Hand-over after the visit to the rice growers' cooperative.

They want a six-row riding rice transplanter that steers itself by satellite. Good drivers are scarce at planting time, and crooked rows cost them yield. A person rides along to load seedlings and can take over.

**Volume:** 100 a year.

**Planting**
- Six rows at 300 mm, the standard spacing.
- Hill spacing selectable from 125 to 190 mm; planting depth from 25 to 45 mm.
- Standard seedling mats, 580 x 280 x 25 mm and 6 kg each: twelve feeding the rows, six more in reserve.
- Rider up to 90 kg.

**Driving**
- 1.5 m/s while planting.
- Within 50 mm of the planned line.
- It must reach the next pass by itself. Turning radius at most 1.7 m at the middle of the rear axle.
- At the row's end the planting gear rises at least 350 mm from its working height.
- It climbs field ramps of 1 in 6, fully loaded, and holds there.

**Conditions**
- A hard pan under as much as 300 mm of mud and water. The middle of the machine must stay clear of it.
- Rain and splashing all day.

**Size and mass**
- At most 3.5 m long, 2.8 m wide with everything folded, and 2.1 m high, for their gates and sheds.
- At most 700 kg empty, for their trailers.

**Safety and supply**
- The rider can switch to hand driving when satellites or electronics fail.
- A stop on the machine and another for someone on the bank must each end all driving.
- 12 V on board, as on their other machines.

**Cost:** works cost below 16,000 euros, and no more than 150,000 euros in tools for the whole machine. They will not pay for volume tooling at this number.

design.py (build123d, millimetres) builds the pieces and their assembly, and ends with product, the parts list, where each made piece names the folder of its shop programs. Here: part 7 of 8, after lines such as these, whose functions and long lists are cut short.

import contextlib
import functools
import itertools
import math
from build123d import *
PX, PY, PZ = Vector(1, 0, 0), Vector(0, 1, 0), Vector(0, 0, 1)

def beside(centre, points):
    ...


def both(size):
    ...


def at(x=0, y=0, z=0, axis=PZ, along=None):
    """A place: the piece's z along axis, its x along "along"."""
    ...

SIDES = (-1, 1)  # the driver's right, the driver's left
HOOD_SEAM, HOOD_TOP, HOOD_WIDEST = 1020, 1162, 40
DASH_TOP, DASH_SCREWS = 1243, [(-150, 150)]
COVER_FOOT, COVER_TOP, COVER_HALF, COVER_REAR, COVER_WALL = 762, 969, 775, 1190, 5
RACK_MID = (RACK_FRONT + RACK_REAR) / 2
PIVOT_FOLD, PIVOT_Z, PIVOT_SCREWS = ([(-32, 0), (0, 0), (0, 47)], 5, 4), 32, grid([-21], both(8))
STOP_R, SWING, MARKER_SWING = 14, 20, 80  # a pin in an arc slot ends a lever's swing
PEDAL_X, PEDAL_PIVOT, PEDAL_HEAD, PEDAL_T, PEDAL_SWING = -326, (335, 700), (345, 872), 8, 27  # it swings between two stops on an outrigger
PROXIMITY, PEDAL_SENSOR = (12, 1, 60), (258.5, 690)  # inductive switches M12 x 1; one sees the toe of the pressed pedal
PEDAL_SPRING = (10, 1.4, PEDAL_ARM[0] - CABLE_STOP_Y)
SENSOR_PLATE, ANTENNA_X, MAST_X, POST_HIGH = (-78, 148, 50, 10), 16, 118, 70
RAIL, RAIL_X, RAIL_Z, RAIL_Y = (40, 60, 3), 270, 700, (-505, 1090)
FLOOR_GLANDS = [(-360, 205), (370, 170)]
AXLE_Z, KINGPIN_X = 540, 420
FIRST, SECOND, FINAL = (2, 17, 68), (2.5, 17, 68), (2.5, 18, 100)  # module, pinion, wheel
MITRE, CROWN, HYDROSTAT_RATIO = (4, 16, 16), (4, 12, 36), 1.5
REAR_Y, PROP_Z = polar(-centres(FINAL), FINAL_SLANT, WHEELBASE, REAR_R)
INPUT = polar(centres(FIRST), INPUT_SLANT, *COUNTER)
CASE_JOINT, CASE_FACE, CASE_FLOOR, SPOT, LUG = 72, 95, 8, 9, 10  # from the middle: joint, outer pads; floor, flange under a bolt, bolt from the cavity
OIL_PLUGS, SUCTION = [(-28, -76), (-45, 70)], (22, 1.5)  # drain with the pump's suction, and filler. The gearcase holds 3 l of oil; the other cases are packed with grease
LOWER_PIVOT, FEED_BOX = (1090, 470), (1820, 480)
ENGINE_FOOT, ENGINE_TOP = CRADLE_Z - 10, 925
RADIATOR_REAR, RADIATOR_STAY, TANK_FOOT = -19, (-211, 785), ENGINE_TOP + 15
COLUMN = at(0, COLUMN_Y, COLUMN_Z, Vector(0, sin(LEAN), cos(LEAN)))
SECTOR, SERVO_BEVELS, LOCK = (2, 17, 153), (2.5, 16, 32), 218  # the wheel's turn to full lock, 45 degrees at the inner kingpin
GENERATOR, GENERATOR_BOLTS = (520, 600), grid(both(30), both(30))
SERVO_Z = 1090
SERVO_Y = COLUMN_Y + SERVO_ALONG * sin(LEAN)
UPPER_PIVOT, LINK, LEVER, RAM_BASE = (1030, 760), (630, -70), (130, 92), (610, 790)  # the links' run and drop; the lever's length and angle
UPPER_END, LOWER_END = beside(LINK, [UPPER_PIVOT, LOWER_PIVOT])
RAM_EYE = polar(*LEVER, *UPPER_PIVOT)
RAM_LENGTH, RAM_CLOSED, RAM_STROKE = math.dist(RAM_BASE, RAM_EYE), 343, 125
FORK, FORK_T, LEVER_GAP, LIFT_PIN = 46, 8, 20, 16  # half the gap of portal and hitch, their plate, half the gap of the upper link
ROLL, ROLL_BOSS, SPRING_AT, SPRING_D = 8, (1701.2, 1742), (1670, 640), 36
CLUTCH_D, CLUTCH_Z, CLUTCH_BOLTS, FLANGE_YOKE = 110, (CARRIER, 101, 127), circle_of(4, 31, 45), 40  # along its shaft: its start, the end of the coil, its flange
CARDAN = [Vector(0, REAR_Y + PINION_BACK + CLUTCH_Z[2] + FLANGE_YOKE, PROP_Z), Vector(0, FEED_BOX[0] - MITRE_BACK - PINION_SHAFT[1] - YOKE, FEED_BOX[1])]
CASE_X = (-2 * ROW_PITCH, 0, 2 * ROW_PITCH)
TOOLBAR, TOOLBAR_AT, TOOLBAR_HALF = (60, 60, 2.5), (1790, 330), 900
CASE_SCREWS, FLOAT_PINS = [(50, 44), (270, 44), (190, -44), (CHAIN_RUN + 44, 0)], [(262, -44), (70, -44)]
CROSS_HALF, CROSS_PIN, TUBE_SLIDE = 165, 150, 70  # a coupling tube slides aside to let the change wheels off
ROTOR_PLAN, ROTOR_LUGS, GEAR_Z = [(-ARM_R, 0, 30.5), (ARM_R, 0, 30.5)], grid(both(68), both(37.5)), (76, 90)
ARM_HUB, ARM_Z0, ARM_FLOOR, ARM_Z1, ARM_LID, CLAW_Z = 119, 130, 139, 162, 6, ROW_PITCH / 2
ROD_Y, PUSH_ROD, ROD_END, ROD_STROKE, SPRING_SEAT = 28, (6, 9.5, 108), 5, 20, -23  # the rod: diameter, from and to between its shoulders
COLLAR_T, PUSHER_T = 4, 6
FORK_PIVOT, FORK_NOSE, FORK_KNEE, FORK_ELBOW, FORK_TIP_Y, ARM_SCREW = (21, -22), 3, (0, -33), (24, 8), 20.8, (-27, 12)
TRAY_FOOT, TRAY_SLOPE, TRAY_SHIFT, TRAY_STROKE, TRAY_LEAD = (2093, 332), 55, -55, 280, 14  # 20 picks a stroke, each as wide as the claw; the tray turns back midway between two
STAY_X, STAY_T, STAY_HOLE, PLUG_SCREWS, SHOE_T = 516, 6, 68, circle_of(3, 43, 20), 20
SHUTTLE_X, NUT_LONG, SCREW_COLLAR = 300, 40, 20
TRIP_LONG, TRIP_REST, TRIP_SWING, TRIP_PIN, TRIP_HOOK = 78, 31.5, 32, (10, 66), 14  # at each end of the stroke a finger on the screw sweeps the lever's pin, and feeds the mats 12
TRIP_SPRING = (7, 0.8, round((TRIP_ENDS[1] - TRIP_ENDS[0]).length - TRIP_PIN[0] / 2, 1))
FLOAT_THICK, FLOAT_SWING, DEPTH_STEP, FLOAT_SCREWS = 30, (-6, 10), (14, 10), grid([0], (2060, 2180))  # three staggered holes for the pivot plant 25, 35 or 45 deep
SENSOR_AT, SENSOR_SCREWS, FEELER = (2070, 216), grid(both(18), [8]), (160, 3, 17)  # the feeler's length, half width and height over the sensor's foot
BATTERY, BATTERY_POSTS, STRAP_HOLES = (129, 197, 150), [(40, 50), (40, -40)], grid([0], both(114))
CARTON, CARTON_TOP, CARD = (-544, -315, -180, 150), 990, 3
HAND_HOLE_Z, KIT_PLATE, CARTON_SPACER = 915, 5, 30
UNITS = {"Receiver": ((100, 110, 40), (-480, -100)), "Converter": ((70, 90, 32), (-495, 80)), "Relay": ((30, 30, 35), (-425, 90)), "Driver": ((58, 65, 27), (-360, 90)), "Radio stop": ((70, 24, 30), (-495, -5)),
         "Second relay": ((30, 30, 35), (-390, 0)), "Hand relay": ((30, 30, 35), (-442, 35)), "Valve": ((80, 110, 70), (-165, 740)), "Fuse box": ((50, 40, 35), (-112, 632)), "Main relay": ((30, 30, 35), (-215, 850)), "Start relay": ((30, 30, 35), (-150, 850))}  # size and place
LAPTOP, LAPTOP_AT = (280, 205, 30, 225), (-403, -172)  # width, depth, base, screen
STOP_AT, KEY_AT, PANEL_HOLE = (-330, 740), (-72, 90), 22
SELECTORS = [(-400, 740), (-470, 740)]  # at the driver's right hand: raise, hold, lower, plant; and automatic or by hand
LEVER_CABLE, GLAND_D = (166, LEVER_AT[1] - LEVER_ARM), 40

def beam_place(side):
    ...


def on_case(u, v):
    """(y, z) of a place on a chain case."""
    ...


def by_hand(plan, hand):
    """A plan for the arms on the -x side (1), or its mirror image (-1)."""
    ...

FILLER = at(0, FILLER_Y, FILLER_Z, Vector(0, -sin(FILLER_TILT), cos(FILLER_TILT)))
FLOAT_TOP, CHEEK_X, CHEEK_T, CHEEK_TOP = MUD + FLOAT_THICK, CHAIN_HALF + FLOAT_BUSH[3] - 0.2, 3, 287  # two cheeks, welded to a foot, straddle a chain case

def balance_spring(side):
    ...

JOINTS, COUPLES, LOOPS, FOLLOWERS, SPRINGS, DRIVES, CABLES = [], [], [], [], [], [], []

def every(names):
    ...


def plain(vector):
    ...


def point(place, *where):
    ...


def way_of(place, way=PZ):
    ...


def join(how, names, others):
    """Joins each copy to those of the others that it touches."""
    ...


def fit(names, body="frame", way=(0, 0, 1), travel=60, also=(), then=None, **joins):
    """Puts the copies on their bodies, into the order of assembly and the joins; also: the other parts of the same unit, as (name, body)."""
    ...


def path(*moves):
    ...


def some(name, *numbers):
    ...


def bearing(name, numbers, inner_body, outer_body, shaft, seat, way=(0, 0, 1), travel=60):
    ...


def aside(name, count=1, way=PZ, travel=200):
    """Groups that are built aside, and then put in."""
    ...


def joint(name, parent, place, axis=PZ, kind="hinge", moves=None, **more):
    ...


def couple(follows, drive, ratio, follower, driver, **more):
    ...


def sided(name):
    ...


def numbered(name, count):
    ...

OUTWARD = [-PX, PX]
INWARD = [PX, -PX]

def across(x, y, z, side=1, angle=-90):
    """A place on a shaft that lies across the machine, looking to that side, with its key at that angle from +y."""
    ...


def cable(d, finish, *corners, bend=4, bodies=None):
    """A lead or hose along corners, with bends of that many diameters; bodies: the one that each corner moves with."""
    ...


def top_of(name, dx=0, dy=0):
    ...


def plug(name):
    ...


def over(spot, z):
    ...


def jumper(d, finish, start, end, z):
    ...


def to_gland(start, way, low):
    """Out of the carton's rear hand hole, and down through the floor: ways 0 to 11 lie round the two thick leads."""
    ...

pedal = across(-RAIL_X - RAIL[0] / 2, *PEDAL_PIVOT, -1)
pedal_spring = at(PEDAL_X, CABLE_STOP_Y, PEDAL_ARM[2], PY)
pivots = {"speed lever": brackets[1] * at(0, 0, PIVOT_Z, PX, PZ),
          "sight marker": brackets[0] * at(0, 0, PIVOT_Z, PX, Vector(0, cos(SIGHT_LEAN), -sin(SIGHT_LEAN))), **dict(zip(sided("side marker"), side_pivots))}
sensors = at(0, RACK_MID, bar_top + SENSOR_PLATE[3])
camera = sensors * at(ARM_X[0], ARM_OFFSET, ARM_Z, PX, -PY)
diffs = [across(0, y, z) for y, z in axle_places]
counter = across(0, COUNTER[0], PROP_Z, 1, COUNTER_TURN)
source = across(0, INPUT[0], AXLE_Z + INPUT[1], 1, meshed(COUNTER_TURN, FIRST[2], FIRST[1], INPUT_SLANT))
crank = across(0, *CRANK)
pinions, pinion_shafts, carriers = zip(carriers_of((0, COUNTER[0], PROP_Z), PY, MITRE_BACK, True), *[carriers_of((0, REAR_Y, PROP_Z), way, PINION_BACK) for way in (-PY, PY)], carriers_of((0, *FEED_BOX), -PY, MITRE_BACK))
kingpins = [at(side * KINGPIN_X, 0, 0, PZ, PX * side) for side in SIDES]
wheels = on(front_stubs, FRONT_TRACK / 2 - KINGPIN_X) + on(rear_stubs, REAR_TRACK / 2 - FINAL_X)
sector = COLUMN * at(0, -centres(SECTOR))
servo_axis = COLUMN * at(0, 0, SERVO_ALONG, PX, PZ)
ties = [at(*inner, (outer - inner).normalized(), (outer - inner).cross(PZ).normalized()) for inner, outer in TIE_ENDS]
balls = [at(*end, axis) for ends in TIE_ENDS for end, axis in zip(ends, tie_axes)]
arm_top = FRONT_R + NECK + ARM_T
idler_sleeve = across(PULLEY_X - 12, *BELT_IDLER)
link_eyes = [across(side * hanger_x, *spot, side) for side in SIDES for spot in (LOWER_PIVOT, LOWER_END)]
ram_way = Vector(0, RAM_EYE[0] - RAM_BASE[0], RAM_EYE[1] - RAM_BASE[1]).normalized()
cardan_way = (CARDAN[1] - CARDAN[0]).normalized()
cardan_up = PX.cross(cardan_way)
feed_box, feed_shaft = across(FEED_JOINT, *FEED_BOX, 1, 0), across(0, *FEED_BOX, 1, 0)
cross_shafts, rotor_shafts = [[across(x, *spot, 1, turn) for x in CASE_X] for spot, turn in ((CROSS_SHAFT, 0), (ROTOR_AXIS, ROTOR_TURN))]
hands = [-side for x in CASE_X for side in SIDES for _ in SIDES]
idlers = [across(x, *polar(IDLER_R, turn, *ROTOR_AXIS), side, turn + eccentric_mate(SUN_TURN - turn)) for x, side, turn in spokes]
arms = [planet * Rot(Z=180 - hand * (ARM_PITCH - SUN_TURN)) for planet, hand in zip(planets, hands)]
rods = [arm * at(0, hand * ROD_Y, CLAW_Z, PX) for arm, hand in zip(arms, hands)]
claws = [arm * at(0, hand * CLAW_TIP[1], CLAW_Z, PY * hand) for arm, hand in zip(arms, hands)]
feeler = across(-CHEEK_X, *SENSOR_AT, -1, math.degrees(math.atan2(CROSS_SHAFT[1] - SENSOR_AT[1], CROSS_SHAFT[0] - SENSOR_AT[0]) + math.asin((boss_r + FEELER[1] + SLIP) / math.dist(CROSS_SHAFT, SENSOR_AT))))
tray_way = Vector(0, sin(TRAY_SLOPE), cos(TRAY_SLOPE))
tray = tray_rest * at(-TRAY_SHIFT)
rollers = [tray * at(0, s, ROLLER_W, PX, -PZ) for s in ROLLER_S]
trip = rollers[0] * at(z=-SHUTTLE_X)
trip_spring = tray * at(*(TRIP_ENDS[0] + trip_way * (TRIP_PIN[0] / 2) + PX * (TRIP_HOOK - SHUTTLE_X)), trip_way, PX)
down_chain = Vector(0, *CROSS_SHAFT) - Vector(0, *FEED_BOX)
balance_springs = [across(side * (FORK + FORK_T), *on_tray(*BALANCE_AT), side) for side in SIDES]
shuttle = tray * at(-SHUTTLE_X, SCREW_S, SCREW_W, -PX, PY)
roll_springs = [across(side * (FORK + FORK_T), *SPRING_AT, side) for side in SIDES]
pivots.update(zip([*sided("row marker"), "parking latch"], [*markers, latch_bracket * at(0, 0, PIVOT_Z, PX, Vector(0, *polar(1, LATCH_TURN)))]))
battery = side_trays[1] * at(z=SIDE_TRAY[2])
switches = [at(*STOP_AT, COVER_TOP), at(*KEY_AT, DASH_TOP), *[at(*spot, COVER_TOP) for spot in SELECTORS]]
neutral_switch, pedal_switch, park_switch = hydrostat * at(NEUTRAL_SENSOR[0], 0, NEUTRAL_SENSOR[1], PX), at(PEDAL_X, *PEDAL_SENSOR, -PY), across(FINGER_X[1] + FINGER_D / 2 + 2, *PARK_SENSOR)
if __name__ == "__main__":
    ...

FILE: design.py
    fit("Steering base", way=-PZ, weld="Cradle")
    fit("Lock stop", way=(0, 0, -1), weld="Steering base")
    fit("Column tube", travel=500, weld=["Steering base", "Column stay"])
    fit("Column flange", weld="Column tube")

    fit("Portal plate", way=PZ, weld="Cross tube")

    with aside("rack", 2, OUTWARD, 500):
        fit(["Right rack", "Left rack"])
        fit(["Foot-1", "Foot-3", "Foot-2", "Foot-4"], way=(0, 0, -1), weld=["Right rack", "Left rack"])
        fit("Marker lug", way=OUTWARD, weld=["Right rack", "Left rack"])
    fit(["Front rack bolt", "Rear rack bolt"])
    fit(["Front rack nut", "Rear rack nut"], travel=11)

    fit("Side tray", weld="Cross tube")
    fit("Idler bracket", way=PZ, weld="Rail")

    fit(["Pedal boss", "Cable stop"], way=-PX, weld="Rail")
    fit("Latch bracket", weld="Outrigger")

    def pinion_unit(k, gear, pin, body, frame):
        """Carrier k with its shaft, bearings and gear, bolted in."""
        with aside(f"pinion unit {k}", way=way_of(pinion_shafts[k - 1]), travel=120):
            fit(f"Carrier-{k}", frame)
            fit(f"Pinion seal-{k}", frame, press="Carrier")
            shaft = ["Pinion shaft-1", "Pinion shaft-2", "PTO shaft-1", "Pinion shaft-3"][k - 1]
            fit(shaft, body, travel=110)
            for name, way in (("Roller bearing", (0, 0, -1)), ("Pinion bearing", (0, 0, 1))):
                bearing(name, [k], body, frame, shaft, "Carrier", way)
            fit(gear, body, (0, 0, -1))
            fit(pin, body, press=gear)
        if k == 3:
            fit("Clutch stay")
        fit(some("Carrier bolt", *range(4 * k - 3, 4 * k + 1)), frame)

    def wheel_pair(end, *numbers):
        bodies = sided(f"{end.lower()} wheel")
        fit(some("Wheel key", *range(2 * numbers[0] - 1, 2 * numbers[1] + 1)), bodies, (0, 0, 1), 10, press=f"{end} stub axle")
        with aside(f"{end.lower()} wheel", 2, OUTWARD, 100):
            fit(some("Wheel hub", *numbers), bodies)
            fit(f"{end} spider", bodies, weld="Wheel hub")
            fit(f"{end} rim", bodies, weld=f"{end} spider")
            fit(f"{end} tyre", bodies, "poured", glue=f"{end} rim")  # the tyre maker bonds it on as it is vulcanised
        fit(some("Wheel pin", *numbers), bodies, travel=65, press="Wheel hub")

    with aside("front axle", way=-PZ, travel=400):
        fit("Gearcase")
        fit(some("Gearcase dowel", 1, 2), press="Gearcase")
        with aside("front differential", way=PX):
            fit("Differential-1", "front shafts")
            fit(some("Differential key", 1, 2), "front shafts")
            fit("Ring gear", "front shafts", press="Differential")
        with aside("counter shaft", way=PX, travel=250):
            fit("Counter shaft", "counter shaft")
            fit("Mitre gear-1", "counter shaft", travel=80)
            fit("Mitre pin-1", "counter shaft", press="Mitre gear")
            fit("Counter key", "counter shaft")
            fit("First wheel", "counter shaft")
            bearing("Shaft bearing", [2], "counter shaft", "frame", "Counter shaft", "Gearcase cover")
        fit("Gearcase cover", way=PX)
        fit(["Gearcase bolt", "Drain plug", "Filler plug"])
        bearing("Shaft bearing", [1], "counter shaft", "frame", "Counter shaft", "Gearcase", -PX)
        for number, seat in ((1, "Gearcase"), (2, "Gearcase cover")):
            bearing("Axle bearing", [number], "front shafts", "frame", "Differential", seat)
        fit("Brake key", "counter shaft", (0, 0, 1), 20)
        fit("Brake", also=[("Brake discs", "counter shaft")])
        with aside("hydrostat", way=PX):
            fit("Hydrostat", also=[("Hydrostat output", "hydrostat output"), ("Hydrostat input", "hydrostat input")])
            fit("Pinion key", "hydrostat output")
            fit("First pinion", "hydrostat output", -PX, press="Hydrostat output")
            fit("Pinion circlip", "hydrostat output", -PX, 8, snap="Hydrostat output")
            fit("Input key", "hydrostat input")
            fit("Input pulley", "hydrostat input", press="Hydrostat input")
        fit(some("Unit bolt", 1, 2, 3, 4))
        pinion_unit(1, "Mitre gear-2", "Mitre pin-2", "propeller shaft", "frame")
        with aside("axle arm", 2, OUTWARD, 100):
            fit("Front axle tube")
            fit("Front hanger", way=INWARD, travel=200, weld="Front axle tube")
            fit(some("Axle flange", 1, 2), way=INWARD, weld="Front axle tube")
            fit("Head plate", weld="Front axle tube")
            fit("Head", weld="Head plate")
            fit("Kingpin sleeve", way=-PZ, weld="Head")
            with aside("half shaft", 2, OUTWARD, 420):
                fit("Front half shaft", "front shafts", press="Differential")
                bearing("Shaft bearing", [3, 4], "front shafts", "frame", "Front half shaft", "Front axle tube")
                fit(some("Mitre gear", 3, 4), "front shafts", OUTWARD)
                fit(some("Mitre pin", 3, 4), "front shafts", press="Mitre gear")
            fit("Oil seal", "frame", INWARD, 45, press="Front axle tube")
            fit(some("Half shaft key", 1, 2, 3, 4), "front shafts", (0, 0, 1), 5, then=[inward * 35 for inward in INWARD], press="Front half shaft")
        fit(some("Flange bolt", *range(1, 9)), travel=26)
        fit(some("Flange dowel", 1, 2, 3, 4), travel=22, press=["Axle flange", "Gearcase", "Gearcase cover"])
        bearing("Shaft bearing", [5, 6], sided("kingpin shaft"), "frame", "Kingpin shaft", "Kingpin sleeve", -PZ)
        bearing("Shaft bearing", [7, 8], sided("kingpin shaft"), "frame", "Kingpin shaft", "Kingpin sleeve", [path(PZ * 13, out * 90) for out in OUTWARD])
        fit(some("Mitre gear", 5, 6), sided("kingpin shaft"), OUTWARD, 100)
        with aside("kingpin", 2, -PZ, 140):
            fit("Kingpin shaft", sided("kingpin shaft"))
            fit(some("Bevel pinion", 1, 2), sided("kingpin shaft"), -PZ)
            fit(some("Pinion pin", 1, 2), sided("kingpin shaft"), press="Bevel pinion")
        fit(some("Mitre pin", 5, 6), sided("kingpin shaft"), OUTWARD, 80, press="Mitre gear")
        fit("Head plug", press="Head")
        with aside("knuckle", 2, -PZ, 140):
            fit("Knuckle", sided("knuckle"))
            fit("Steering arm", sided("knuckle"), PZ)
            fit("Arm bolt", sided("knuckle"))
            fit("Kingpin bush", sided("knuckle"), press="Knuckle")
            fit(some("Gearcase dowel", 5, 6, 7, 8), sided("knuckle"), press="Knuckle")
        fit("Kingpin screw", sided("knuckle"))
        with aside("front stub", 2, OUTWARD, 160):
            fit("Front stub axle", sided("front wheel"))
            bearing("Axle bearing", [5, 6], sided("front wheel"), sided("knuckle"), "Front stub axle", "Knuckle", INWARD)
            fit("Axle key", sided("front wheel"), (0, 0, 1))
            fit(some("Crown wheel", 1, 2), sided("front wheel"), travel=180)
            bearing("Axle bearing", [7, 8], sided("front wheel"), sided("knuckle"), "Front stub axle", "Knuckle cover", travel=120)
        fit("Knuckle cover", sided("knuckle"), OUTWARD, 145)
        fit("Knuckle bolt", sided("knuckle"))
        fit(some("Axle seal", 1, 2), sided("knuckle"), OUTWARD, 100, press="Knuckle cover")
        wheel_pair("Front", 1, 2)
    fit(some("Hanger bolt", 1, 2, 3, 4), travel=65)
    fit(some("Hanger nut", 1, 2, 3, 4), travel=13)
    fit("Propeller shaft", "propeller shaft")
    with aside("rear axle", way=path(PY * 40, PZ * -600)):
        fit("Rear box")
        fit(some("Gearcase dowel", 3, 4), press="Rear box")
        with aside("rear differential", way=PX):
            fit("Differential-2", "rear shafts")
            fit(some("Differential key", 3, 4), "rear shafts")
            fit("Crown wheel-3", "rear shafts", travel=90, press="Differential")
        fit("Rear box cover", way=PX)
        fit("Rear box bolt")
        for number, seat in ((3, "Rear box"), (4, "Rear box cover")):
            bearing("Axle bearing", [number], "rear shafts", "frame", "Differential", seat)
        pinion_unit(2, "Bevel pinion-3", "Pinion pin-3", "propeller shaft", "frame")
        pinion_unit(3, "Bevel pinion-4", "Pinion pin-4", "power take-off", "frame")
        with aside("rear arm", 2, OUTWARD, 100):
            fit("Rear axle tube")
            fit("Rear hanger", way=INWARD, travel=200, weld="Rear axle tube")
            fit(some("Axle flange", 3, 5, 4, 6), way=(0, 0, -1), weld="Rear axle tube")
        fit("Inner final case")
        fit(some("Flange bolt", *range(9, 25)), travel=26)
        fit(every("Flange dowel")[4:], travel=22, press=["Axle flange", "Rear box", "Rear box cover", "Inner final case"])
        fit(every("Gearcase dowel")[8:], press="Inner final case")
        with aside("rear half shaft", 2, OUTWARD, 500):
            fit("Rear half shaft", "rear shafts", press="Differential")
            bearing("Shaft bearing", [9, 10], "rear shafts", "frame", "Rear half shaft", "Inner final case")
            for names in (some("Half shaft key", 5, 6, 7, 8), "Final pinion key"):
                fit(names, "rear shafts", (0, 0, 1), press="Rear half shaft")
            fit("Final pinion", "rear shafts")
        with aside("rear stub", 2, OUTWARD, 100):
            fit("Rear stub axle", sided("rear wheel"))
            fit("Final key", sided("rear wheel"), (0, 0, 1))
            fit("Final wheel", sided("rear wheel"), INWARD)
            bearing("Axle bearing", [9, 10], sided("rear wheel"), "frame", "Rear stub axle", "Inner final case", INWARD)
            bearing("Axle bearing", [11, 12], sided("rear wheel"), "frame", "Rear stub axle", "Outer final case", travel=150)
        bearing("Shaft bearing", [11, 12], "rear shafts", "frame", "Rear half shaft", "Outer final case")
        fit("Outer final case", way=OUTWARD, travel=170)
        fit("Final bolt")
        fit(some("Axle seal", 3, 4), "frame", OUTWARD, 130, press="Outer final case")
        wheel_pair("Rear", 3, 4)
    fit(some("Hanger bolt", 5, 6, 7, 8), travel=65)
    fit(some("Hanger nut", 5, 6, 7, 8), travel=13)
    fit("Propeller pin", "propeller shaft", press="Propeller shaft")

    with aside("steering pinion", way=-way_of(COLUMN), travel=560):
        fit("Steering pinion", "steering")
        bearing("Shaft bearing", [13], "steering", "frame", "Steering pinion", "Column tube", travel=550)
    bearing("Shaft bearing", [31], "steering", "frame", "Steering pinion", "Column tube")
    fit("Column circlip", "steering", travel=40, snap="Steering pinion")
    fit(some("Column key", 1, 2), "steering", (0, 0, 1), 10, press="Steering pinion")
    with aside("sector", way=-way_of(COLUMN), travel=60):
        fit("Sector hub", "sector")
        fit("Sector", "sector", weld="Sector hub")
        fit("Pitman arm", "sector", (0, 0, -1), weld="Sector hub")
    fit("Sector nut", way=PX)
    fit("Sector screw")
    ball_bodies = ["sector", "right knuckle", "sector", "left knuckle"]
    with aside("tie rod", 2, -PZ, 40):
        fit("Tie rod", sided("tie rod"))
        fit("Tie rod nut", sided("tie rod"))
        fit("Rod end", sided("tie rod"), (-1, 0, 0), also=[("Rod end ball", ball_bodies)])
        fit("Ball spacer", ball_bodies)
    fit("Ball bolt", ball_bodies)
    fit("Ball nut", ball_bodies, travel=18, then=[PZ * 20, None] * 2)
    fit("Torque generator", also=[("Generator rotor", "steering")])
    join("press", "Generator rotor", ["Steering pinion", "Steering shaft"])
    with aside("column head", way=way_of(COLUMN), travel=60):
        fit("Gear cage")
        fit("Upper column", way=(0, 0, -1), weld="Gear cage")
        fit("Dash plate", way=way_of(COLUMN), travel=160, weld="Upper column")
        fit("Cage bush", way=-PX, travel=15, press="Gear cage")
        fit("Servo pinion", "servo", -PX, 100)
        fit("Pinion stub", "servo", travel=70)
        fit("Servo key-1", "servo", travel=10, press="Pinion stub")
        fit("Servo pin-1", "servo", (0, 0, -1), 30, press="Servo pinion")
        fit("Servo wheel", "steering", -PX, 100)
        fit("Steering shaft", "steering", travel=300)
        fit("Servo wheel pin", "steering", -PX, press="Servo wheel")
        fit("Column key-3", "steering", (0, 0, 1), press="Steering shaft")
        bearing("Shaft bearing", [14], "steering", "frame", "Steering shaft", "Upper column", travel=80)
    fit("Generator bolt", travel=112)
    fit("Generator nut", travel=19)
    with aside("engine", travel=450):
        fit("Engine", also=[("Crankshaft", "crankshaft")])
        fit("Crank key", "crankshaft")
        fit("Engine pulley", "crankshaft", press="Crankshaft")
        fit("Pump", way=PX)
        fit(some("Unit bolt", 5, 6))
    fit(["Engine washer", "Engine bolt"], travel=22)
    fit("V-belt", way="wound")  # laid over the pulleys with the engine slid back
    fit("Idler sleeve", way=PZ, travel=100, also=[("Belt idler", "belt idler")])
    fit("Hanger bolt-9", travel=65)
    fit("Proximity switch-1")
    fit("Radiator", travel=400)
    fit("Radiator bolt", travel=18)
    fit(["Tank mount", "Fuel tank", "Tank bolt"])
    fit("Encoder", way=PX, also=[("Encoder shaft", "left knuckle")])
    fit(some("Encoder screw", 1, 2), travel=10)
    fit("Encoder strap", "left knuckle", travel=20)
    fit(some("Encoder screw", 3, 4), "left knuckle", travel=10)

    with aside("battery", way=PY, travel=450):
        fit(["Battery", "Battery strap"], travel=160)
        fit("Terminal boot", press="Battery")
    fit(["Strap screw", "Battery stop", "Valve", "Main relay", *some("Ear screw", 16, 19, 20, 21, 22)], travel=12)
    fit("Ear screw-15", travel=12, then=-PY * 20)

    fit("Clutch key", "power take-off", travel=10)
    fit("Clutch", "power take-off", also=[("Clutch coil", "frame")])
    fit(["Clutch washer", "Clutch bolt"], "power take-off")
    fit("Flange yoke", "power take-off", PY, also=[("Cross-1", "front cross"), ("Cardan tube", "cardan tube"), ("Cardan bar", "cardan bar"), ("Cross-2", "rear cross"), ("End yoke", "planter input")])
    fit("Yoke screw", "power take-off", travel=17)
    fit("Ram barrel", "ram barrel", PY, 500, [("Ram rod", "ram")])
    with aside("upper link", way=PY, travel=100):
        fit("Pivot tube-1", "lift")
        fit("Upper link-1", "lift", -PX, weld="Pivot tube-1")
        fit("Pivot tube-2", "lift", PX, weld="Upper link-1")
        fit("Upper link-2", "lift", PX, weld="Pivot tube")
        fit("Lift bush", "lift", travel=30, press="Pivot tube")
        fit(some("Grease nipple", 1, 2), "lift", travel=10)
    fit(some("Lift pin", 1, 2), travel=135)
    fit([*some("Lift washer", 1, 2), *some("Lift nut", 1, 2)], travel=24)
    fit(["Fuse box", *some("Ear screw", 17, 18)])
    fit("Ram pin", "lift", travel=95)
    fit(["Ram washer", "Ram nut"], "lift", travel=36)
    with aside("hitch", way=PY, travel=100):
        fit("Hitch shaft", "hitch")
        fit("Hitch plate", "hitch", OUTWARD, 220, weld="Hitch shaft")
        fit("Roll boss", "hitch", weld="Hitch plate")
        fit("Roll bush", "hitch", travel=25, press="Roll boss")
        fit("Grease nipple-3", "hitch", travel=10)
    fit("Lift pin-3", "hitch", travel=135)
    fit(["Lift washer-3", "Lift nut-3"], "hitch", travel=24)
    with aside("lower link", 2, OUTWARD, 40):
        fit("Lower link", sided("lower link"))
        fit("Link eye", sided("lower link"), weld="Lower link")
    fit("Link screw", ["frame", "hitch"] * 2)
    fit("Link nut", travel=15)

    rotor_bodies, arm_bodies = numbered("rotor", 3), numbered("arm", 12)

    with aside("planter", way=PY, travel=120):
        fit("Toolbar", "planter")
        for name, side in (("Case bracket-3", -1), ("Case bracket-4", 1), ("Feed plate", 1), ("Screw plate", 1), ("Stay-1", -1), ("Stay-2", 1), ("Case bracket-2", -1), ("Case bracket-1", -1), ("Case bracket-5", 1), ("Case bracket-6", 1)):
            fit(name, "planter", PX * side, TOOLBAR_HALF, weld="Toolbar")
        fit("Chain hood", "planter", (0, 0, -1), 300, weld=["Feed plate", "Screw plate"])
        fit("Roll stop", "planter", -PY, weld="Toolbar")
        fit("Toolbar cap", "planter", weld="Toolbar")
        fit("Guard loop", "planter", OUTWARD, weld="Toolbar cap")
        fit("Slide rail", "planter", tray_way, weld="Stay")
        fit("Slide plate", "planter", tray_way, weld=["Stay", "Slide rail"])
        fit("Marker bracket", "planter", weld="Toolbar")
        fit(some("Stop pin", 2, 3), "planter", travel=15, press="Marker bracket")
        fit("Feed sprocket-2", "tray screw", down_chain.normalized(), 270, press="Reversing screw")
        with aside("tray screw", way=PX, travel=480):
            fit("Reversing screw", "tray screw", also=[("Shuttle nut", "tray")])
            bearing("Shaft bearing", [30], "tray screw", "planter", "Reversing screw", "Screw plate", -PX)
            fit("Screw key", "tray screw", (0, 0, 1), 10)
        bearing("Shaft bearing", [29], "tray screw", "planter", "Reversing screw", "Stay plug", PX, 30)
        fit(["Stay plug", "Plug screw"], "planter", travel=30)
        bearing("Shaft bearing", [16], "feed shaft", "planter", "Feed shaft", "Feed plate", -PX, 30)
        fit("Feed shaft", "feed shaft", -PX)
        fit("Mitre gear-8", "feed shaft", -PX, 80)
        fit("Mitre pin-8", "feed shaft", press="Mitre gear")
        fit("Feed dowel", "planter", -PX, press="Feed plate")
        fit("Feed box", "planter", -PX, 160)
        fit("Feed box bolt", "planter", travel=90)
        fit(["Trip finger", "Finger nut"], "tray screw", travel=80)
        fit("Proximity switch-3", "planter")
        bearing("Shaft bearing", [15], "feed shaft", "planter", "Feed shaft", "Feed box", -PX)
        fit("Feed key-1", "feed shaft", (0, 0, 1), 20)
        fit("Guard plate", "planter", -PX, then=down_chain)
        fit("Guard bolt", "planter")
        fit("Feed sprocket-1", "feed shaft", -PX, press="Feed shaft")
        pinion_unit(4, "Mitre gear-7", "Mitre pin-7", "planter input", "planter")
        with aside("chain cases", way=-PZ):
            for k in (1, 0, 2):
                shafts = ["cross shaft", rotor_bodies[k]]
                with aside(f"chain case {k + 1}", way=PX * (k - 1 or 1), travel=60):
                    fit(f"Right chain case-{k + 1}", "planter")
                    fit(some("Case dowel", 2 * k + 1, 2 * k + 2), "planter", press="Right chain case")
                    bearing("Shaft bearing", [17 + 4 * k, 18 + 4 * k], shafts, "planter", ["Cross shaft", "Rotor shaft"], "Right chain case")
                    fit([f"Cross shaft-{k + 1}", f"Rotor shaft-{k + 1}"], shafts, travel=200)
                    fit(some("Sprocket key", 2 * k + 1, 2 * k + 2), shafts, (0, 0, 1), 10)
                    fit([f"Safety clutch-{k + 1}", f"Case sprocket-{k + 1}"], shafts, travel=210)
                    fit(f"Case chain-{k + 1}", "planter", "wound")
                    bearing("Shaft bearing", [19 + 4 * k, 20 + 4 * k], shafts, "planter", ["Cross shaft", "Rotor shaft"], "Left chain case", travel=150)
                    fit(f"Left chain case-{k + 1}", "planter", PX, 180)
                    fit(some("Case bolt", *range(4 * k + 1, 4 * k + 5)), "planter", travel=70)
                    fit(some("Case nut", *range(4 * k + 1, 4 * k + 5)), "planter")
                    fit(some("Case seal", 2 * k + 1, 2 * k + 2), "planter", OUTWARD, 120, press=["Right chain case", "Left chain case"])
                if k == 1:
                    fit(["Feed key-2", "Tray key"], "cross shaft", (0, 0, 1), 20)
                    fit("Large sprocket", "cross shaft", OUTWARD, 110, press="Cross shaft")
                    fit("Coupling tube", "cross shaft", OUTWARD)
        fit("Mount bolt", "planter", travel=160)
        fit("Mount nut", "planter", travel=18)
        fit("Feed chain", "planter", "wound")
        with aside("chain guard", way={**path(PX * -104.5, down_chain), "aside": {"Coupling tube-1": [-TUBE_SLIDE, 0, 0]}}):
            fit(["Chain guard", "Guard screw"], "planter")
            fit("Guard spacer", "planter", (0, 0, -1))
        fit("Coupling pin", "cross shaft", press="Coupling tube")
        with aside("float", 3, -PZ, 80):
            fit("Float foot", numbered("float", 3))
            fit("Float bracket", numbered("float", 3), PZ, weld="Float foot")
            for bushes_of_side in (every("Float bush")[:6], every("Float bush")[6:]):
                fit(bushes_of_side, "planter", (0, 0, -1), 8, then=PZ * 100)
            fit("Float", numbered("float", 3), -PZ)
            for name in ("Float washer", "Float screw", "Float lock nut"):
                fit(name, numbered("float", 3))
        fit("Pivot washer", "planter", travel=10)
        fit("Float bolt", "planter", travel=100, then=PZ * -150)
        fit("Float nut", "planter")
        fit("Float sensor", "float 2", path(PX * -8, PZ * -8, PY * 110, PX * -120), also=[("Feeler", "feeler")])
        fit("Sensor screw", "float 2", travel=30, then=PZ * 20)
        with aside("rotor tub", 6, OUTWARD * 3, 70):
            fit("Rotor tub", rotor_bodies)
            fit("Rotor seal", rotor_bodies, press="Rotor tub")
            fit(every("Planet bearing")[:12], rotor_bodies, press="Rotor tub")
            fit("Idler pin", rotor_bodies, press="Rotor tub")
        fit("Sun", "planter", travel=90, press=["Right chain case", "Left chain case"])
        fit("Sun screw", "planter", travel=15)
        fit("Rotor sleeve", rotor_bodies, travel=90)
        with aside("idler", 12, (0, 0, 1), 40):
            fit("Idler", numbered("idler", 12))
            fit("Idler bearing", numbered("idler", 12), press="Idler")
        fit("Planet", arm_bodies, travel=40)
        fit("Rotor key", rotor_bodies, (0, 0, 1), 10)
        with aside("rotor lid", 6, OUTWARD * 3, 90):
            fit("Rotor lid", rotor_bodies)
            fit(every("Planet bearing")[12:], rotor_bodies, (0, 0, -1), press="Rotor lid")
        for name in ("Rotor screw", "Rotor washer", "Rotor bolt"):
            fit(name, rotor_bodies, travel=25)
        housings, cam_copies = [[f"{names[hand < 0]}-{k // 4 * 2 + k % 2 + 1}" for k, hand in enumerate(hands)] for names in (("Right arm", "Left arm"), ("Cam", "Left cam"))]
        with aside("arm", 12, travel=70, way=(0, 0, 1)):
            fit(housings, arm_bodies)
            for name in ("Arm bearing", "Arm seal", "Rod bush", "Rod wiper"):
                fit(name, arm_bodies, travel=30, press=["Right arm", "Left arm"])
        outward = [way_of(arm) for arm in arms]
        fit(cam_copies, rotor_bodies, outward, 80, press="Rotor lid")
        fit("Cam screw", rotor_bodies, travel=12)
        fit("Rod collar", numbered("push rod", 12), outward, 25)
        clear = [PZ * -200, PZ * 300] * 6  # away from the rotor
        with aside("push rod", 12, [path(way_of(rod) * 80, away) for rod, away in zip(rods, clear)]):
            fit("Push rod", numbered("push rod", 12), press="Rod collar")
            fit("Pusher", numbered("push rod", 12), press="Push rod")
        fit("Claw", arm_bodies, [path(way_of(claw) * 15, out * 45, away) for claw, out, away in zip(claws, outward, clear)])
        fit("Claw screw", arm_bodies, travel=15)
        fit("Rod spring", arm_bodies, outward, 25)
        fit("Fork", numbered("fork", 12), outward, 40, then=clear)
        fit("Fork bush", arm_bodies, travel=20)
        fit("Arm lid", arm_bodies, outward, 20)
        for name in ("Lid screw", "Fork screw", "Arm nut"):
            fit(name, arm_bodies, travel=32)
        with aside("tray", way=tray_way, travel=200):
            fit("Tray side-1", "tray")
            fit(["Tray rail", "Shuttle rail", "Top rail"], "tray", -PX, weld="Tray side-1")
            fit("Tray side-2", "tray", -PX, weld=["Tray rail", "Shuttle rail", "Top rail"])
            fit("Shoe", "planter", (1, 0, 0), 40)
            with aside("rollers", way=-tray_way, travel=100):
                fit("Trip hub", "mat feed")
                fit("Trip lever", "mat feed", travel=20, weld="Trip hub")
                fit("Trip pin", "mat feed", weld="Trip lever")
                fit("Feed clutch", "mat feed", press="Trip hub")
                fit("Clutch journal", "mat feed", travel=70, press="Feed clutch")
                fit(["Roller bush", "Half roller", "Long roller"], "mat feed")
                fit(some("Roller pin", 5, 6), "mat feed", press=["Half roller", "Long roller", "Roller bush", "Clutch journal"])
                fit("Roller strut", "tray", way_of(tray, PY))
                fit("Roller", "idle roller", way_of(tray, PY))
            fit("Roller plug", ["mat feed", "idle roller"])
            fit(some("Roller pin", 1, 2, 3, 4), ["mat feed", "idle roller"], press=["Roller", "Half roller", "Long roller"])
            fit("Mat belt", "tray", "wound")
            for name in ("Lane", "Lane screw", "Lane cap", "Cap screw"):
                fit(name, "tray")
            fit("Wire bar", "tray", travel=1820, weld="Tray side")
            fit("Mat wire", "tray", (0, 1, 0), 700, weld="Wire bar")
            with aside("shuttle arm", way=-tray_way, travel=60):
                fit("Shuttle arm", "tray")
                fit("Shuttle gusset", "tray", -PX, weld="Shuttle arm")
            fit("Shuttle screw", "tray", travel=17)
            fit("Shuttle lock nut", "tray", travel=8, then=way_of(tray, PY) * 30)
            fit("Trip spring", "tray", -tray_way, 20)
        fit("Shoe bolt", "planter", travel=38, then=tray_way * -60)
        fit("Shoe nut", "planter", travel=12, then=tray_way * -60)
        fit("Nut screw", "tray", travel=14)
    fit("Roll spring", "planter", -PY, 60)
    fit(["Right balance spring", "Left balance spring"], "planter", -tray_way, 60)

    fit("Roll circlip", "planter", -PY, 8, snap="Carrier-4")
    fit("Yoke pin", "planter input", travel=34, then=-PY * 20, press="End yoke")

    with aside("pedal", way=-PX, travel=160):
        fit("Pedal", "brake pedal")
        fit("Pedal eye", "brake pedal", weld="Pedal")
    fit("Pedal screw")
    fit("Pedal spring", way=-PX)
    fit("Proximity switch-2", travel=25)
    fit(["Floor", "Bumper"], way=PZ, travel=700)
    fit("Heat shield", way=-PY, travel=100)
    fit("Shield screw")
    fit(["Pedal pad", "Pad bolt", "Pad nut"], "brake pedal", [-PX] * 3 + [PX] * 2)
    fit("Deck bolt")
    fit("Deck nut", travel=40, then=[PY * 20, None, PY * 20, None, None, None])
    with aside("step", 2, OUTWARD, 500):
        fit("Step frame")
        fit("Step loop", way=-PZ, weld="Step frame")
        fit("Step bearer", way=INWARD, travel=200, weld="Step frame")
        fit("Step", way=PZ)
        fit("Tread bolt", travel=70)
        fit("Tread nut")

    fit("Grommet", snap="Floor")
    with aside("equipment"):
        fit("Carton")
        fit("Carton spacer", travel=230)
        with aside("kit plate", travel=230):
            fit(["Kit plate", "Receiver", "Converter", "Relay", "Driver", "Radio stop", *every("Ear screw")[:14], "Standoff", "Controller board", "Board screw"])

    fit("Rear bonnet", way=PY, travel=200)
    fit("Cowl", travel=300)
    fit([*some("Bonnet screw", 3, 4), "Cowl screw", "Pivot bracket-2", *some("Bracket screw", 3, 4)], travel=20)
    fit("Stop pin-1", travel=15, press="Pivot bracket")
    with aside("dash", way=way_of(COLUMN)):
        fit("Dash", glue="Cowl")
        fit(["Key switch", "Switch nut-2"])
    with aside("rear cover", travel=300):
        fit("Rear cover")
        fit("Stop button", also=[("Stop head", "stop button")])
        fit(["Selector switch", *some("Switch nut", 1, 3, 4)])
        fit("Hatch insert", way=(0, 0, -1), travel=20, press="Rear cover")
    fit("Seat")
    fit("Seat nut", travel=11.5, then=[PY * 600, PY * 300] * 2)
    fit(["Hatch", "Hatch screw"], travel=30)

    with aside("servo stand", way=PX, travel=200):
        fit("Stand foot")
        fit("Stand leg", weld="Stand foot")
        fit("Stand brace", way=PX, weld=["Stand foot", "Stand leg"])
        fit("Servo bracket", way=-PY, weld="Stand leg")
        fit("Servo", also=[("Servo output", "servo")])
        fit("Servo screw")
        fit("Servo key-2", "servo")
        with aside("servo shaft", way=-PX):
            fit("Servo shaft", "servo")
            fit("Servo coupling", "servo", OUTWARD)
            fit(some("Servo pin", 2, 3), "servo", press="Servo coupling")
        join("press", "Servo coupling", "Servo output")
    fit("Coupling screw", "servo", travel=10)
    with aside("bonnet", way=-PY, travel=650):
        fit("Bonnet")
        fit("Pivot bracket-1")
        fit(["Bracket screw-1", "Bracket screw-2", "Bracket nut-1", "Bracket nut-2"])
        for name, side in zip(("Right lamp shell", "Left lamp shell"), SIDES):
            fit(name, way=way_of(beam_place(side)), travel=120, glue="Bonnet")
        fit("Headlamp", glue=["Right lamp shell", "Left lamp shell"])
    fit(some("Bonnet screw", 1, 2), travel=20)
    fit("Filler cap")
    fit(["Wheel spacer", "Column key-4", "Steering wheel", "Wheel washer", "Wheel nut"], "steering")

    fit("Step bolt", travel=90)
    fit("Step nut", travel=24)
    fit("Carton flaps", rests="Carton")  # folded shut and held by the laptop; drawn as one lid
    fit("Laptop", rests="Carton flaps")
    with aside("handrail"):
        fit("Right handrail")
        fit("Cross rail", way=PX, weld="Right handrail")
        fit("Left handrail", way=PX, weld="Cross rail")
        fit(every("Foot")[4:], way=-PZ, weld=["Right handrail", "Left handrail"])
    fit(["Handrail bolt", "Handrail nut"])
    fit("Shelf", way=OUTWARD)
    fit("Shelf bolt")
    fit("Shelf nut", travel=20, then=PZ * 40)
    fit(["Crossbar", "Crossbar bolt", "Sensor plate", "Antenna post", "Mast", "Mast screw", "Antenna"], travel=90)
    fit("Crossbar nut", travel=20)
    fit("Short hanger", way=-PY)
    with aside("hanger", 2, -PY):
        fit("Long hanger")
        fit(some("Slot nut", 5, 6, 7, 8), way=-PZ, travel=100)
    fit("Hanger screw")
    fit(some("Slot nut", 2, 1, 3, 4), way=OUTWARD, travel=130)
    fit(["Joining plate", "Plate screw"], travel=15)
    fit(["Mast clamp", "Camera arm"], travel=300)
    fit("Camera", way=(0, 0, -1))
    fit("Clamp screw")
    eyes = every(["Lever eye", "Eye", "Marker eye", "Parking latch"])
    for name, eye, rod in zip(pivots, eyes, every(["Lever rod", "Sight rod", "Side marker", "Right row marker", "Left row marker"])):
        with aside(name, way=way_of(pivots[name]), travel=30):
            fit(eye, name)
            fit(rod, name, way_of(pivots[name], PX), weld=eye)
            if name == "speed lever":
                fit(["Lever pin", "Lever nut"], name)
    fit("Sight tip", "sight marker", glue="Sight rod")
    fit("Lever knob", "speed lever", glue="Lever rod")
    fit("Parking latch", "parking latch", travel=20)

    fit("Marker tip", sided("row marker"), glue=["Right row marker", "Left row marker"])

    pivot_bodies = ["planter" if "row" in name else "frame" for name in pivots]
    for name in ("Disc spring", "Pivot bolt", "Pivot nut"):
        fit(name, pivot_bodies, travel=22)

    for k, (name, ends) in enumerate(zip(pivots, (both(SWING), (-15, 176), (-137, 135), (-225, 47), (-MARKER_SWING, 0), (0, MARKER_SWING), (-43, 180)))):
        joint(name, pivot_bodies[k], pivots[name], way_of(pivots[name]), range=list(ends), holds_by=[f"Disc spring-{k + 1}", eyes[k]])
    JOINTS[-1]["after"] = {"brake pedal": PEDAL_SWING}
    joint("brake pedal", "frame", pedal, PX, range=[0, PEDAL_SWING])
    SPRINGS.append({"copy": "Pedal spring-1", "from": ["frame", point(pedal_spring)], "to": ["brake pedal", point(pedal_spring, 0, 0, PEDAL_SPRING[2])]})

    LEVEL = {"planter roll": 0}  # floats and springs keep it so
    for name, place in (("rear shafts", diffs[1]), ("front shafts", diffs[0]), ("counter shaft", counter), ("hydrostat output", source), ("hydrostat input", source), ("crankshaft", crank)):
        joint(name, "frame", place, PX)
    joint("propeller shaft", "frame", pinion_shafts[0], PY, after={"ram": 0, **LEVEL})
    joint("power take-off", "frame", pinion_shafts[2], PY)
    joint("steering", "frame", COLUMN, way_of(COLUMN), range=list(both(LOCK)))
    joint("sector", "frame", sector, way_of(COLUMN))
    joint("servo", "frame", servo_axis, PX)
    for k, side in enumerate(("right", "left")):
        joint(f"{side} rear wheel", "frame", wheels[2 + k], PX)
        joint(f"{side} knuckle", "frame", kingpins[k] * at(z=arm_top))
        joint(f"{side} kingpin shaft", "frame", kingpins[k] * at(z=arm_top))
        joint(f"{side} front wheel", f"{side} knuckle", wheels[k], PX)
        joint(f"{side} tie rod", "sector", balls[2 * k], way_of(ties[k]), "ball")
        LOOPS.append({"between": [f"{side} tie rod", f"{side} knuckle"], "type": "ball", "at": point(balls[2 * k + 1]), "axis": [0, 0, 1]})
        couple(f"{side} kingpin shaft", "front shafts", -SIDES[k], f"Mitre gear-{5 + k}", f"Mitre gear-{3 + k}")
        couple(f"{side} front wheel", f"{side} kingpin shaft", -SIDES[k] * CROWN[1] / CROWN[2], f"Crown wheel-{1 + k}", f"Bevel pinion-{1 + k}")  # steering also rolls the wheel by a third of its angle
    couple("rear shafts", "propeller shaft", -CROWN[1] / CROWN[2], "Crown wheel-3", "Bevel pinion-3")
    couple("right rear wheel", "rear shafts", -FINAL[1] / FINAL[2], "Final wheel-1", "Final pinion-1")
    couple("left rear wheel", "rear shafts", -FINAL[1] / FINAL[2], "Final wheel-2", "Final pinion-2")
    couple("power take-off", "rear shafts", CROWN[2] / CROWN[1], "Bevel pinion-4", "Crown wheel-3")
    couple("counter shaft", "propeller shaft", -1, "Mitre gear-1", "Mitre gear-2")
    couple("front shafts", "counter shaft", -SECOND[1] / SECOND[2], "Ring gear-1", "Counter shaft-1")
    couple("hydrostat output", "counter shaft", -FIRST[2] / FIRST[1], "First pinion-1", "First wheel-1")
    couple("hydrostat input", "hydrostat output", HYDROSTAT_RATIO, "Hydrostat input-1", "Hydrostat output-1", unit=True)  # at full stroke ahead; the lever varies and reverses it
    couple("crankshaft", "hydrostat input", None, "Engine pulley-1", "Input pulley-1", belt="V-belt-1")
    joint("belt idler", "frame", idler_sleeve, PX)
    couple("belt idler", "hydrostat input", None, "Belt idler-1", "Input pulley-1", belt="V-belt-1", crossed=True)
    couple("sector", "steering", -SECTOR[1] / SECTOR[2], "Sector-1", "Steering pinion-1")
    couple("servo", "steering", -SERVO_BEVELS[2] / SERVO_BEVELS[1], "Servo pinion-1", "Servo wheel-1")
    DRIVES += [{"joint": "steering", "by": ["Servo-1", "Servo output-1"], "rated": 57, "peak": 85, "speed": 198},  # 30 Nm and 66 rpm through 2:1
               {"joint": "propeller shaft", "by": ["Engine-1", "Crankshaft-1"], "rated": 99, "peak": 132, "speed": 3600}]  # 22 Nm at 3600 rpm, 30 Nm at most, through 6:1, less a quarter lost in the hydrostat and gears: 1650 Nm at the four wheels, 1.7 m/s

    joint("lift", "frame", across(0, *UPPER_PIVOT), PX)
    joint("hitch", "lift", across(0, *UPPER_END), PX)
    joint("ram barrel", "frame", across(0, *RAM_BASE), PX)
    joint("ram", "ram barrel", across(0, *RAM_EYE), ram_way, "slide", range=[round(RAM_CLOSED - RAM_LENGTH, 1) + 0.1, round(RAM_CLOSED + RAM_STROKE - RAM_LENGTH, 1) - 0.1], after=LEVEL)
    LOOPS.append({"between": ["ram", "lift"], "at": [0, *RAM_EYE], "axis": [1, 0, 0]})
    for name, front, rear in zip(sided("lower link"), link_eyes[::2], link_eyes[1::2]):
        joint(name, "frame", front, PX)
        LOOPS.append({"between": [name, "hitch"], "at": point(rear), "axis": [1, 0, 0]})
    joint("planter roll", "hitch", at(0, ROLL_BOSS[0], FEED_BOX[1]), PY, moves="planter", range=list(both(ROLL)), after={"ram": 0})
    joint("planter input", "planter", pinion_shafts[3], PY)
    joint("front cross", "power take-off", at(*CARDAN[0]), PX)
    joint("cardan tube", "front cross", at(*CARDAN[0]), cardan_up)
    joint("cardan bar", "cardan tube", at(*CARDAN[1]), cardan_way, "slide", range=[-20, 60])
    joint("rear cross", "cardan bar", at(*CARDAN[1]), cardan_up)
    LOOPS += [{"between": ["rear cross", "planter input"], "at": plain(CARDAN[1] + PX * x), "axis": [1, 0, 0]} for x in both(22)]
    DRIVES.append({"joint": "ram", "by": ["Ram barrel-1", "Ram rod-1"], "rated": 15000, "peak": 18800, "speed": 50})  # 120 and 150 bar on the annulus

    joint("feed shaft", "planter", feed_shaft, PX)
    joint("cross shaft", "planter", cross_shafts[1], PX)
    joint("tray screw", "planter", across(SHUTTLE_X, *FEED_BOX), PX)
    joint("tray", "planter", shuttle, PX, "slide", range=[v - TRAY_SHIFT for v in both(TRAY_STROKE / 2)])
    joint("mat feed", "tray", trip, PX, range=[-TRIP_SWING, 0])
    joint("idle roller", "tray", rollers[1], PX)
    couple("feed shaft", "planter input", -1, "Mitre gear-8", "Mitre gear-7")
    couple("cross shaft", "feed shaft", None, "Large sprocket-1", "Feed sprocket-1", belt="Feed chain-1")
    couple("tray screw", "cross shaft", None, "Feed sprocket-2", "Large sprocket-2", belt="Feed chain-2")
    couple("tray", "tray screw", TRAY_LEAD / 360, "Shuttle nut-1", "Reversing screw-1", unit=True)  # one stroke; the nut turns back at each end
    couple("idle roller", "mat feed", None, "Roller-1", "Half roller-1", belt="Mat belt-1")
    FOLLOWERS.append({"joint": "mat feed", "between": ["Trip pin-1", "Trip finger-1", "Trip finger-2"], "toward": 1})
    for k, name in enumerate(rotor_bodies):
        joint(name, "planter", rotor_shafts[k], PX)
        joint(f"float {k + 1}", "planter", across(CASE_X[k], *on_case(*FLOAT_PINS[0])), PX, range=list(FLOAT_SWING), holds_by="load")
        couple(name, "cross shaft", None, f"Case sprocket-{k + 1}", f"Safety clutch-{k + 1}", belt=f"Case chain-{k + 1}")
    joint("feeler", "float 2", feeler, PX, range=[-25, 25])
    FOLLOWERS.append({"joint": "feeler", "between": ["Feeler-1", "Right chain case-2"], "toward": -1})
    for k, (arm, hand) in enumerate(zip(arms, hands), 1):
        rotor = rotor_bodies[(k - 1) // 4]
        joint(f"idler {k}", rotor, idlers[k - 1] * at(z=GEAR_Z[0]), PX)
        joint(f"arm {k}", rotor, arm * at(z=CLAW_Z), PX)
        joint(f"fork {k}", f"arm {k}", arm * at(*by_hand([FORK_PIVOT], hand)[0], CLAW_Z), PX, range=[0, 27])
        joint(f"push rod {k}", f"arm {k}", rods[k - 1], way_of(rods[k - 1]), "slide", range=[0, ROD_STROKE])
        FOLLOWERS += [{"joint": f"idler {k}", "between": [f"Idler-{k}", f"Sun-{(k + 1) // 2}"], "pushed": True}, {"joint": f"arm {k}", "between": [f"Planet-{k}", f"Idler-{k}"], "pushed": True}]
        FOLLOWERS += [{"joint": f"fork {k}", "between": [f"Fork-{k}", cam_copies[k - 1]], "toward": 1}, {"joint": f"push rod {k}", "between": [f"Rod collar-{k}", f"Fork-{k}"], "toward": 1}]
        SPRINGS.append({"copy": f"Rod spring-{k}", "from": [f"arm {k}", point(rods[k - 1], 0, 0, SPRING_SEAT)], "to": [f"push rod {k}", point(rods[k - 1], 0, 0, PUSH_ROD[1] - COLLAR_T)]})
    SPRINGS.append({"copy": "Trip spring-1", "from": ["tray", point(trip_spring, 0, 0, TRIP_SPRING[2])], "to": ["mat feed", point(trip_spring)]})
    for k, place in enumerate(roll_springs, 1):
        SPRINGS.append({"copy": f"Roll spring-{k}", "from": ["hitch", point(place)], "to": ["planter", point(place, 0, 0, STAY_X - FORK - FORK_T)]})
    for name, place, side in zip(("Right", "Left"), balance_springs, SIDES):
        SPRINGS.append({"copy": f"{name} balance spring-1", "from": ["hitch", point(place)], "to": ["tray", point(place, 0, 0, balance_spring(side)[2])]})

    joint("stop button", "frame", switches[0], -PZ, "slide", range=[0, 5], holds_by=["Stop head-1", "Stop button-1"])

    # 12 V: the battery, 32 Ah, charged by the engine; 25 mm2 to the starter, and through the fuse box to the key switch (15 A; lamps, 4 A; ignition, 10 A).
    # The key works the main relay, which feeds the carton's two fuses: 40 A and 6 mm2 to the converter, 15 A to board, receiver, radio stop and laptop.
    # The key reaches the starter's solenoid through the start relay, whose coil is fed by two proximity switches in series: swash plate in neutral, and pedal down.
    # 24 V: the converter, 15 A, through both safety relays to the driver, and on to the servo (200 W, limited to 13 A), whose lead also carries its encoder.
    # 5 V: the board's regulator, 0.3 A, for the controller, the CAN bus (driver, laptop, float sensor) and the kingpin encoder.
    # The board switches the valve's solenoids, 1.5 A each: to lift and lower, and to keep the middle float at its angle to the planter. It also holds the planting clutch in, 2.5 A,
    # and lets it go as the third proximity switch sees a trip finger, so that the clutch's brake stops the claws in the air before the planter is lifted.
    # The stop button and the radio stop lie in series in the supply of the safety relays' coils, solenoids and clutch. The board holds the coils' other end, and its watchdog lets go
    # when the laptop or the satellites are lost. It pulls them in only after it has seen both NC contacts closed, so a welded relay is found at the next start.
    # The ignition runs through the stop button's second contact and the second poles of both relays: each stop kills the engine, and the hydrostat holds the wheels.
    # One selector tells the board to raise, hold, lower or plant. The other, set to "by hand", bridges the safety relays' ignition poles through the hand relay, whose coil hangs on the two stops alone, and the board leaves the safety relays open:
    # the machine then runs without laptop or satellites, the servo is dead and turns with the wheel, and both stops still work.
    # Antenna, camera and receiver report to the laptop.
    plus, minus = [Vector(point(battery, x, y, BATTERY[2] + 8)) for x, y in BATTERY_POSTS]
    cable(10, "red", plus + Vector(-6.6, 4.5), (70, plus.Y + 4.5, plus.Z), (70, plus.Y + 4.5, 690), (70, 420, 690), (-170, 420, 696), (-170, -192, 696), (-120, -192, 720))
    cable(10, "black", minus + PX * 8, (RAIL_X, minus.Y, minus.Z), (RAIL_X, minus.Y, RAIL_Z + RAIL[1] / 2))
    cable(7, "red", plus + Vector(-6.2, -5), (140, plus.Y - 5, plus.Z), (80, plus.Y - 5, 950), (-150, plus.Y - 5, 950), over(top_of("Main relay", 6, -6), 950), top_of("Main relay", 6, -6))
    cable(7, "red", top_of("Main relay", 6, 7), over(top_of("Main relay", 6, 7), 852), (-122, 810, 852), over(top_of("Fuse box", -10), 852), top_of("Fuse box", -10))
    cable(5, "black", top_of("Start relay", 8, -8), over(top_of("Start relay", 8, -8), 866), (-112, 810, 866), over(top_of("Fuse box", 0, 12), 866), top_of("Fuse box", 0, 12))  # the key's run and start cores
    jumper(4, "black", top_of("Main relay", -8, 8), top_of("Start relay", -8, 8), 885)
    cable(8, "black", *to_gland(top_of("Converter", 0, 10), 12, 655), (-76, 205, 655), (-76, 680, 680), (-76, 680, 850), over(top_of("Fuse box", 10, 0), 850), top_of("Fuse box", 10, 0))
    cable(8, "black", *to_gland(top_of("Driver", 0, -15), 13, 646), (-150, 250, 655), (150, 250, 655), (*FLOOR_GLANDS[1], 646), (*FLOOR_GLANDS[1], 1010), (460, 170, SERVO_Z), (460, SERVO_Y + 29, SERVO_Z))
    cable(5, "black", *to_gland(plug("encoder"), 1, 600), (-150, 270, 640), (350, 270, 640), (350, 0, 610), (KINGPIN_X - 19, 0, 610))
    cable(5, "black", *to_gland(plug("valve"), 11, 664), (-62, 200, 664), (-62, 740, 694), (-62, 740, 798), (-90, 740, 798))
    cable(6, "black", (*KEY_AT, DASH_TOP - 38), (*KEY_AT, 716), (-78, 692, 682), (-78, 692, 832), over(top_of("Fuse box", 18, 13), 832), top_of("Fuse box", 18, 13))
    cable(5, "black", *to_gland(top_of("Radio stop", 20), 0, 655), (-66, 215, 655), (-66, 260, 680), (-68, 704, 688), (-68, 704, 825), over(top_of("Fuse box", 18, -12), 825), top_of("Fuse box", 18, -12))
    under_cover = lambda spot, dx=0: [(spot[0] + dx, spot[1], z) for z in (620, COVER_TOP - 38)]
    for start, way, spot, dx in ((plug("stop"), 2, STOP_AT, 5), (top_of("Relay", -8, 8), 3, STOP_AT, -5), (plug("switches"), 4, SELECTORS[0], 0), (top_of("Second relay", -8, -8), 5, SELECTORS[1], 0)):
        cable(5, "black", *to_gland(start, way, 620), *under_cover(spot, dx))
    cable(4, "black", *[(*beside(spot, [(0, 6)])[0], z) for spot, heights in zip(SELECTORS, ((COVER_TOP - 38, 890), (890, COVER_TOP - 38))) for z in heights])
    cable(4, "black", top_of("Fuse box", -10, 14), over(top_of("Fuse box", -10, 14), 880), (STOP_AT[0], STOP_AT[1] - 6, 880), (STOP_AT[0], STOP_AT[1] - 6, COVER_TOP - 38))  # the ignition, to the stop button
    cable(4, "black", *to_gland(top_of("Second relay", 8, 8), 10, 645), (-200, 150, 645), (-150, 100, 710), (-150, -100, 710), (-150, -100, 890), (-150, -235, 890))  # and on to the engine
    from_start_relay = lambda dx, dy, x, low: [top_of("Start relay", dx, dy), over(top_of("Start relay", dx, dy), 822), (x, UNITS["Start relay"][1][1] + dy, 822), (x, UNITS["Start relay"][1][1] + dy, low), (x, 440, low)]
    cable(4, "black", *from_start_relay(8, 8, -78, 668), (-160, 400, 684), (-160, -176, 684), (-120, -176, 706))  # the starter's solenoid
    cable(4, "black", *from_start_relay(0, 2, -70, 668), (point(neutral_switch)[0], 290, 668), point(neutral_switch, 0, 0, PROXIMITY[2] + 25), point(neutral_switch, 0, 0, PROXIMITY[2]))
    cable(4, "black", *from_start_relay(0, -4, -62, 662), (-200, 175, 660), (PEDAL_X, 165, 660), point(pedal_switch, 0, 0, PROXIMITY[2] + 32), point(pedal_switch, 0, 0, PROXIMITY[2]))
    cable(4, "black", *to_gland(plug("clutch"), 9, 662), (-200, 190, 662), (-30, 225, 668), (-30, 860, 686), (-30, 1130, 686), (-85, 1182, 686), (-85, 1182, PROP_Z), (-CLUTCH_D / 2, 1182, PROP_Z))
    float_lead = [("float 2", (-CHEEK_X - 7, SENSOR_AT[0], z)) for z in (SENSOR_AT[1] + 13, 290)] + [("planter", (-112, 2030, 300)), ("planter", (-112, 1800, 390)), ("hitch", (-110, 1720, 450))]
    park_lead = [("planter", p) for p in (point(park_switch, 0, 0, PROXIMITY[2]), point(park_switch, 0, 0, PROXIMITY[2] + 30), (560, 1712, 318), (-100, 1712, 318))] + [("hitch", (-118, 1685, 440))]
    for lead, x, end, way in ((float_lead, -225, top_of("Driver", -18, 0), 7), (park_lead, -219, plug("rotor"), 6)):
        lead += [("right lower link", (x, 1600, 450)), ("right lower link", (x, 1150, 500)), *[("frame", p) for p in [(x, 1060, 655), (x, 290, 655), (x, 213, 632), *to_gland(end, way, 632)[::-1]]]]
        cable(4, "black", *[p for _, p in lead], bodies=[body for body, _ in lead])
    for side in SIDES:
        lamp = beam_place(side)
        cable(4, "black", point(lamp, 0, 0, -48), point(lamp, 0, 0, -85), (side * 155, -345, 961), (side * 155, 130, 961), (KEY_AT[0] + 6 * side, 130, 961), (KEY_AT[0] + 6 * side, KEY_AT[1], 1080), (KEY_AT[0] + 6 * side, KEY_AT[1], DASH_TOP - 38))
    jumper(5, "red", top_of("Converter", 15, -20), top_of("Relay", -6, -6), 835)
    jumper(5, "red", top_of("Relay", 6, 6), top_of("Second relay", 0, 8), 855)
    jumper(5, "red", top_of("Second relay", 8, -2), top_of("Driver", 0, 18), 830)
    jumper(4, "black", top_of("Relay", 0, 0), top_of("Second relay", -8, 4), 870)  # coils, ignition and the NC contacts
    jumper(4, "black", top_of("Hand relay"), top_of("Second relay"), 885)  # its coil, and the ignition by hand
    jumper(3, "black", top_of("Second relay", 2, -8), plug("monitor"), 835)
    jumper(4, "black", top_of("Radio stop", -20), top_of("Receiver", -20, 30), 840)
    jumper(4, "black", top_of("Radio stop", 0), plug("supply"), 850)
    jumper(3, "black", top_of("Radio stop", 28), top_of("Relay", -8, 2), 845)
    jumper(3, "black", top_of("Relay", 6, -8), plug("stop"), 825)
    jumper(4, "grey", top_of("Driver", -18, -22), plug("bus"), 865)
    for start, y in ((plug("host"), -98), (top_of("Receiver", 30, 0), -88), (top_of("Radio stop", -28, -6), -78)):
        cable(4, "black", start, over(start, HAND_HOLE_Z), (-345, y, HAND_HOLE_Z), (-280, y, HAND_HOLE_Z), (-245, y, 965), (-245, y, CARTON_TOP + 9), (LAPTOP_AT[0] + LAPTOP[0] / 2, y, CARTON_TOP + 9))
    cable(4, "black", point(sensors, ANTENNA_X - 44, 0, POST_HIGH - 6), (-30, RACK_MID, 1612), (-84, -212, 1598), (-128, -190, 1500), (-176, -100, 1300), (-232, -10, 1090), (-250, -40, 1020), (-275, -50, HAND_HOLE_Z), over(top_of("Receiver", 0, 30), HAND_HOLE_Z), top_of("Receiver", 0, 30), bend=12)
    cable(4, "#1c2a66", point(camera, 25, 0, -43)[:2] + [point(camera)[2] - 25], (22, -170, 1720), (-8, -165, 1610), (-62, -120, 1440), (-150, -60, 1250), (-235, 0, 1100), (-235, 0, CARTON_TOP + 9), (LAPTOP_AT[0] + LAPTOP[0] / 2, 0, CARTON_TOP + 9), bend=12)
    # Oil runs from the gearcase through pump and its relief valve, torque generator, lift valve, cooler and hydrostat, and back; water and petrol to the engine; Bowden cables from lever and pedal.
    # The pedal unloads the hydrostat before it brakes.
    generator = point(COLUMN, 0, -25, sum(GENERATOR) / 2)[1:]

    drain = Vector(CASE_FACE + 18, OIL_PLUGS[0][0], AXLE_Z + OIL_PLUGS[0][1])
    cable(24, "black", drain, drain + PX * 77, (190, -110, 600), (172, -140, 806), (172, -260, 806), bend=3.1)  # 16 bore: 1.2 m/s
    cable(13, "black", (180, -290, 840), (180, -290, 890), (180, generator[0], 890), (180, *generator), (42, *generator))
    cable(13, "black", (-42, *generator), (-120, *generator), (-120, 160, 900), (-120, 160, 714), (-120, 588, 714), (-140, 588, 815), (-140, 685, 815), bend=3.2)
    cable(13, "black", (-190, 685, 815), (-205, 588, 815), (-205, 588, 714), (-205, RADIATOR_REAR, 714), bend=3.2)
    cable(13, "black", (-211, RADIATOR_REAR, 830), (-211, 112, 830), (140, 112, 830), (140, 112, AXLE_Z + INPUT[1] + 50))
    for dy, along in ((-30, 90), (35, 245)):
        port = Vector(0, *RAM_BASE) + ram_way * along + PX.cross(ram_way) * 30
        cable(10, "black", top_of("Valve", 15, dy), over(top_of("Valve", 15, dy), port.Z + 50), port + PZ * 50, port, bodies=["frame"] * 2 + ["ram barrel"] * 2)
    for z, x in ((890, -165), (660, -150)):
        cable(24, "black", (-194, -292, z), (x, -292, z))
    cable(6, "black", (60, -323, 965), (60, -360, 965), (60, -360, ENGINE_TOP))
    cable(8, "black", point(FILLER, -40, -39, -40), (-146, -235, 1078), (-146, -60, 1040), (-146, -60, 500))  # the spill tray's drain
    cable(5, "black", (*LEVER_CABLE, HOOD_TOP + PIVOT_Z - 3), (*LEVER_CABLE, HOOD_TOP), (*LEVER_CABLE, AXLE_Z + INPUT[1] + 50), bodies=["speed lever", "frame", "frame"])
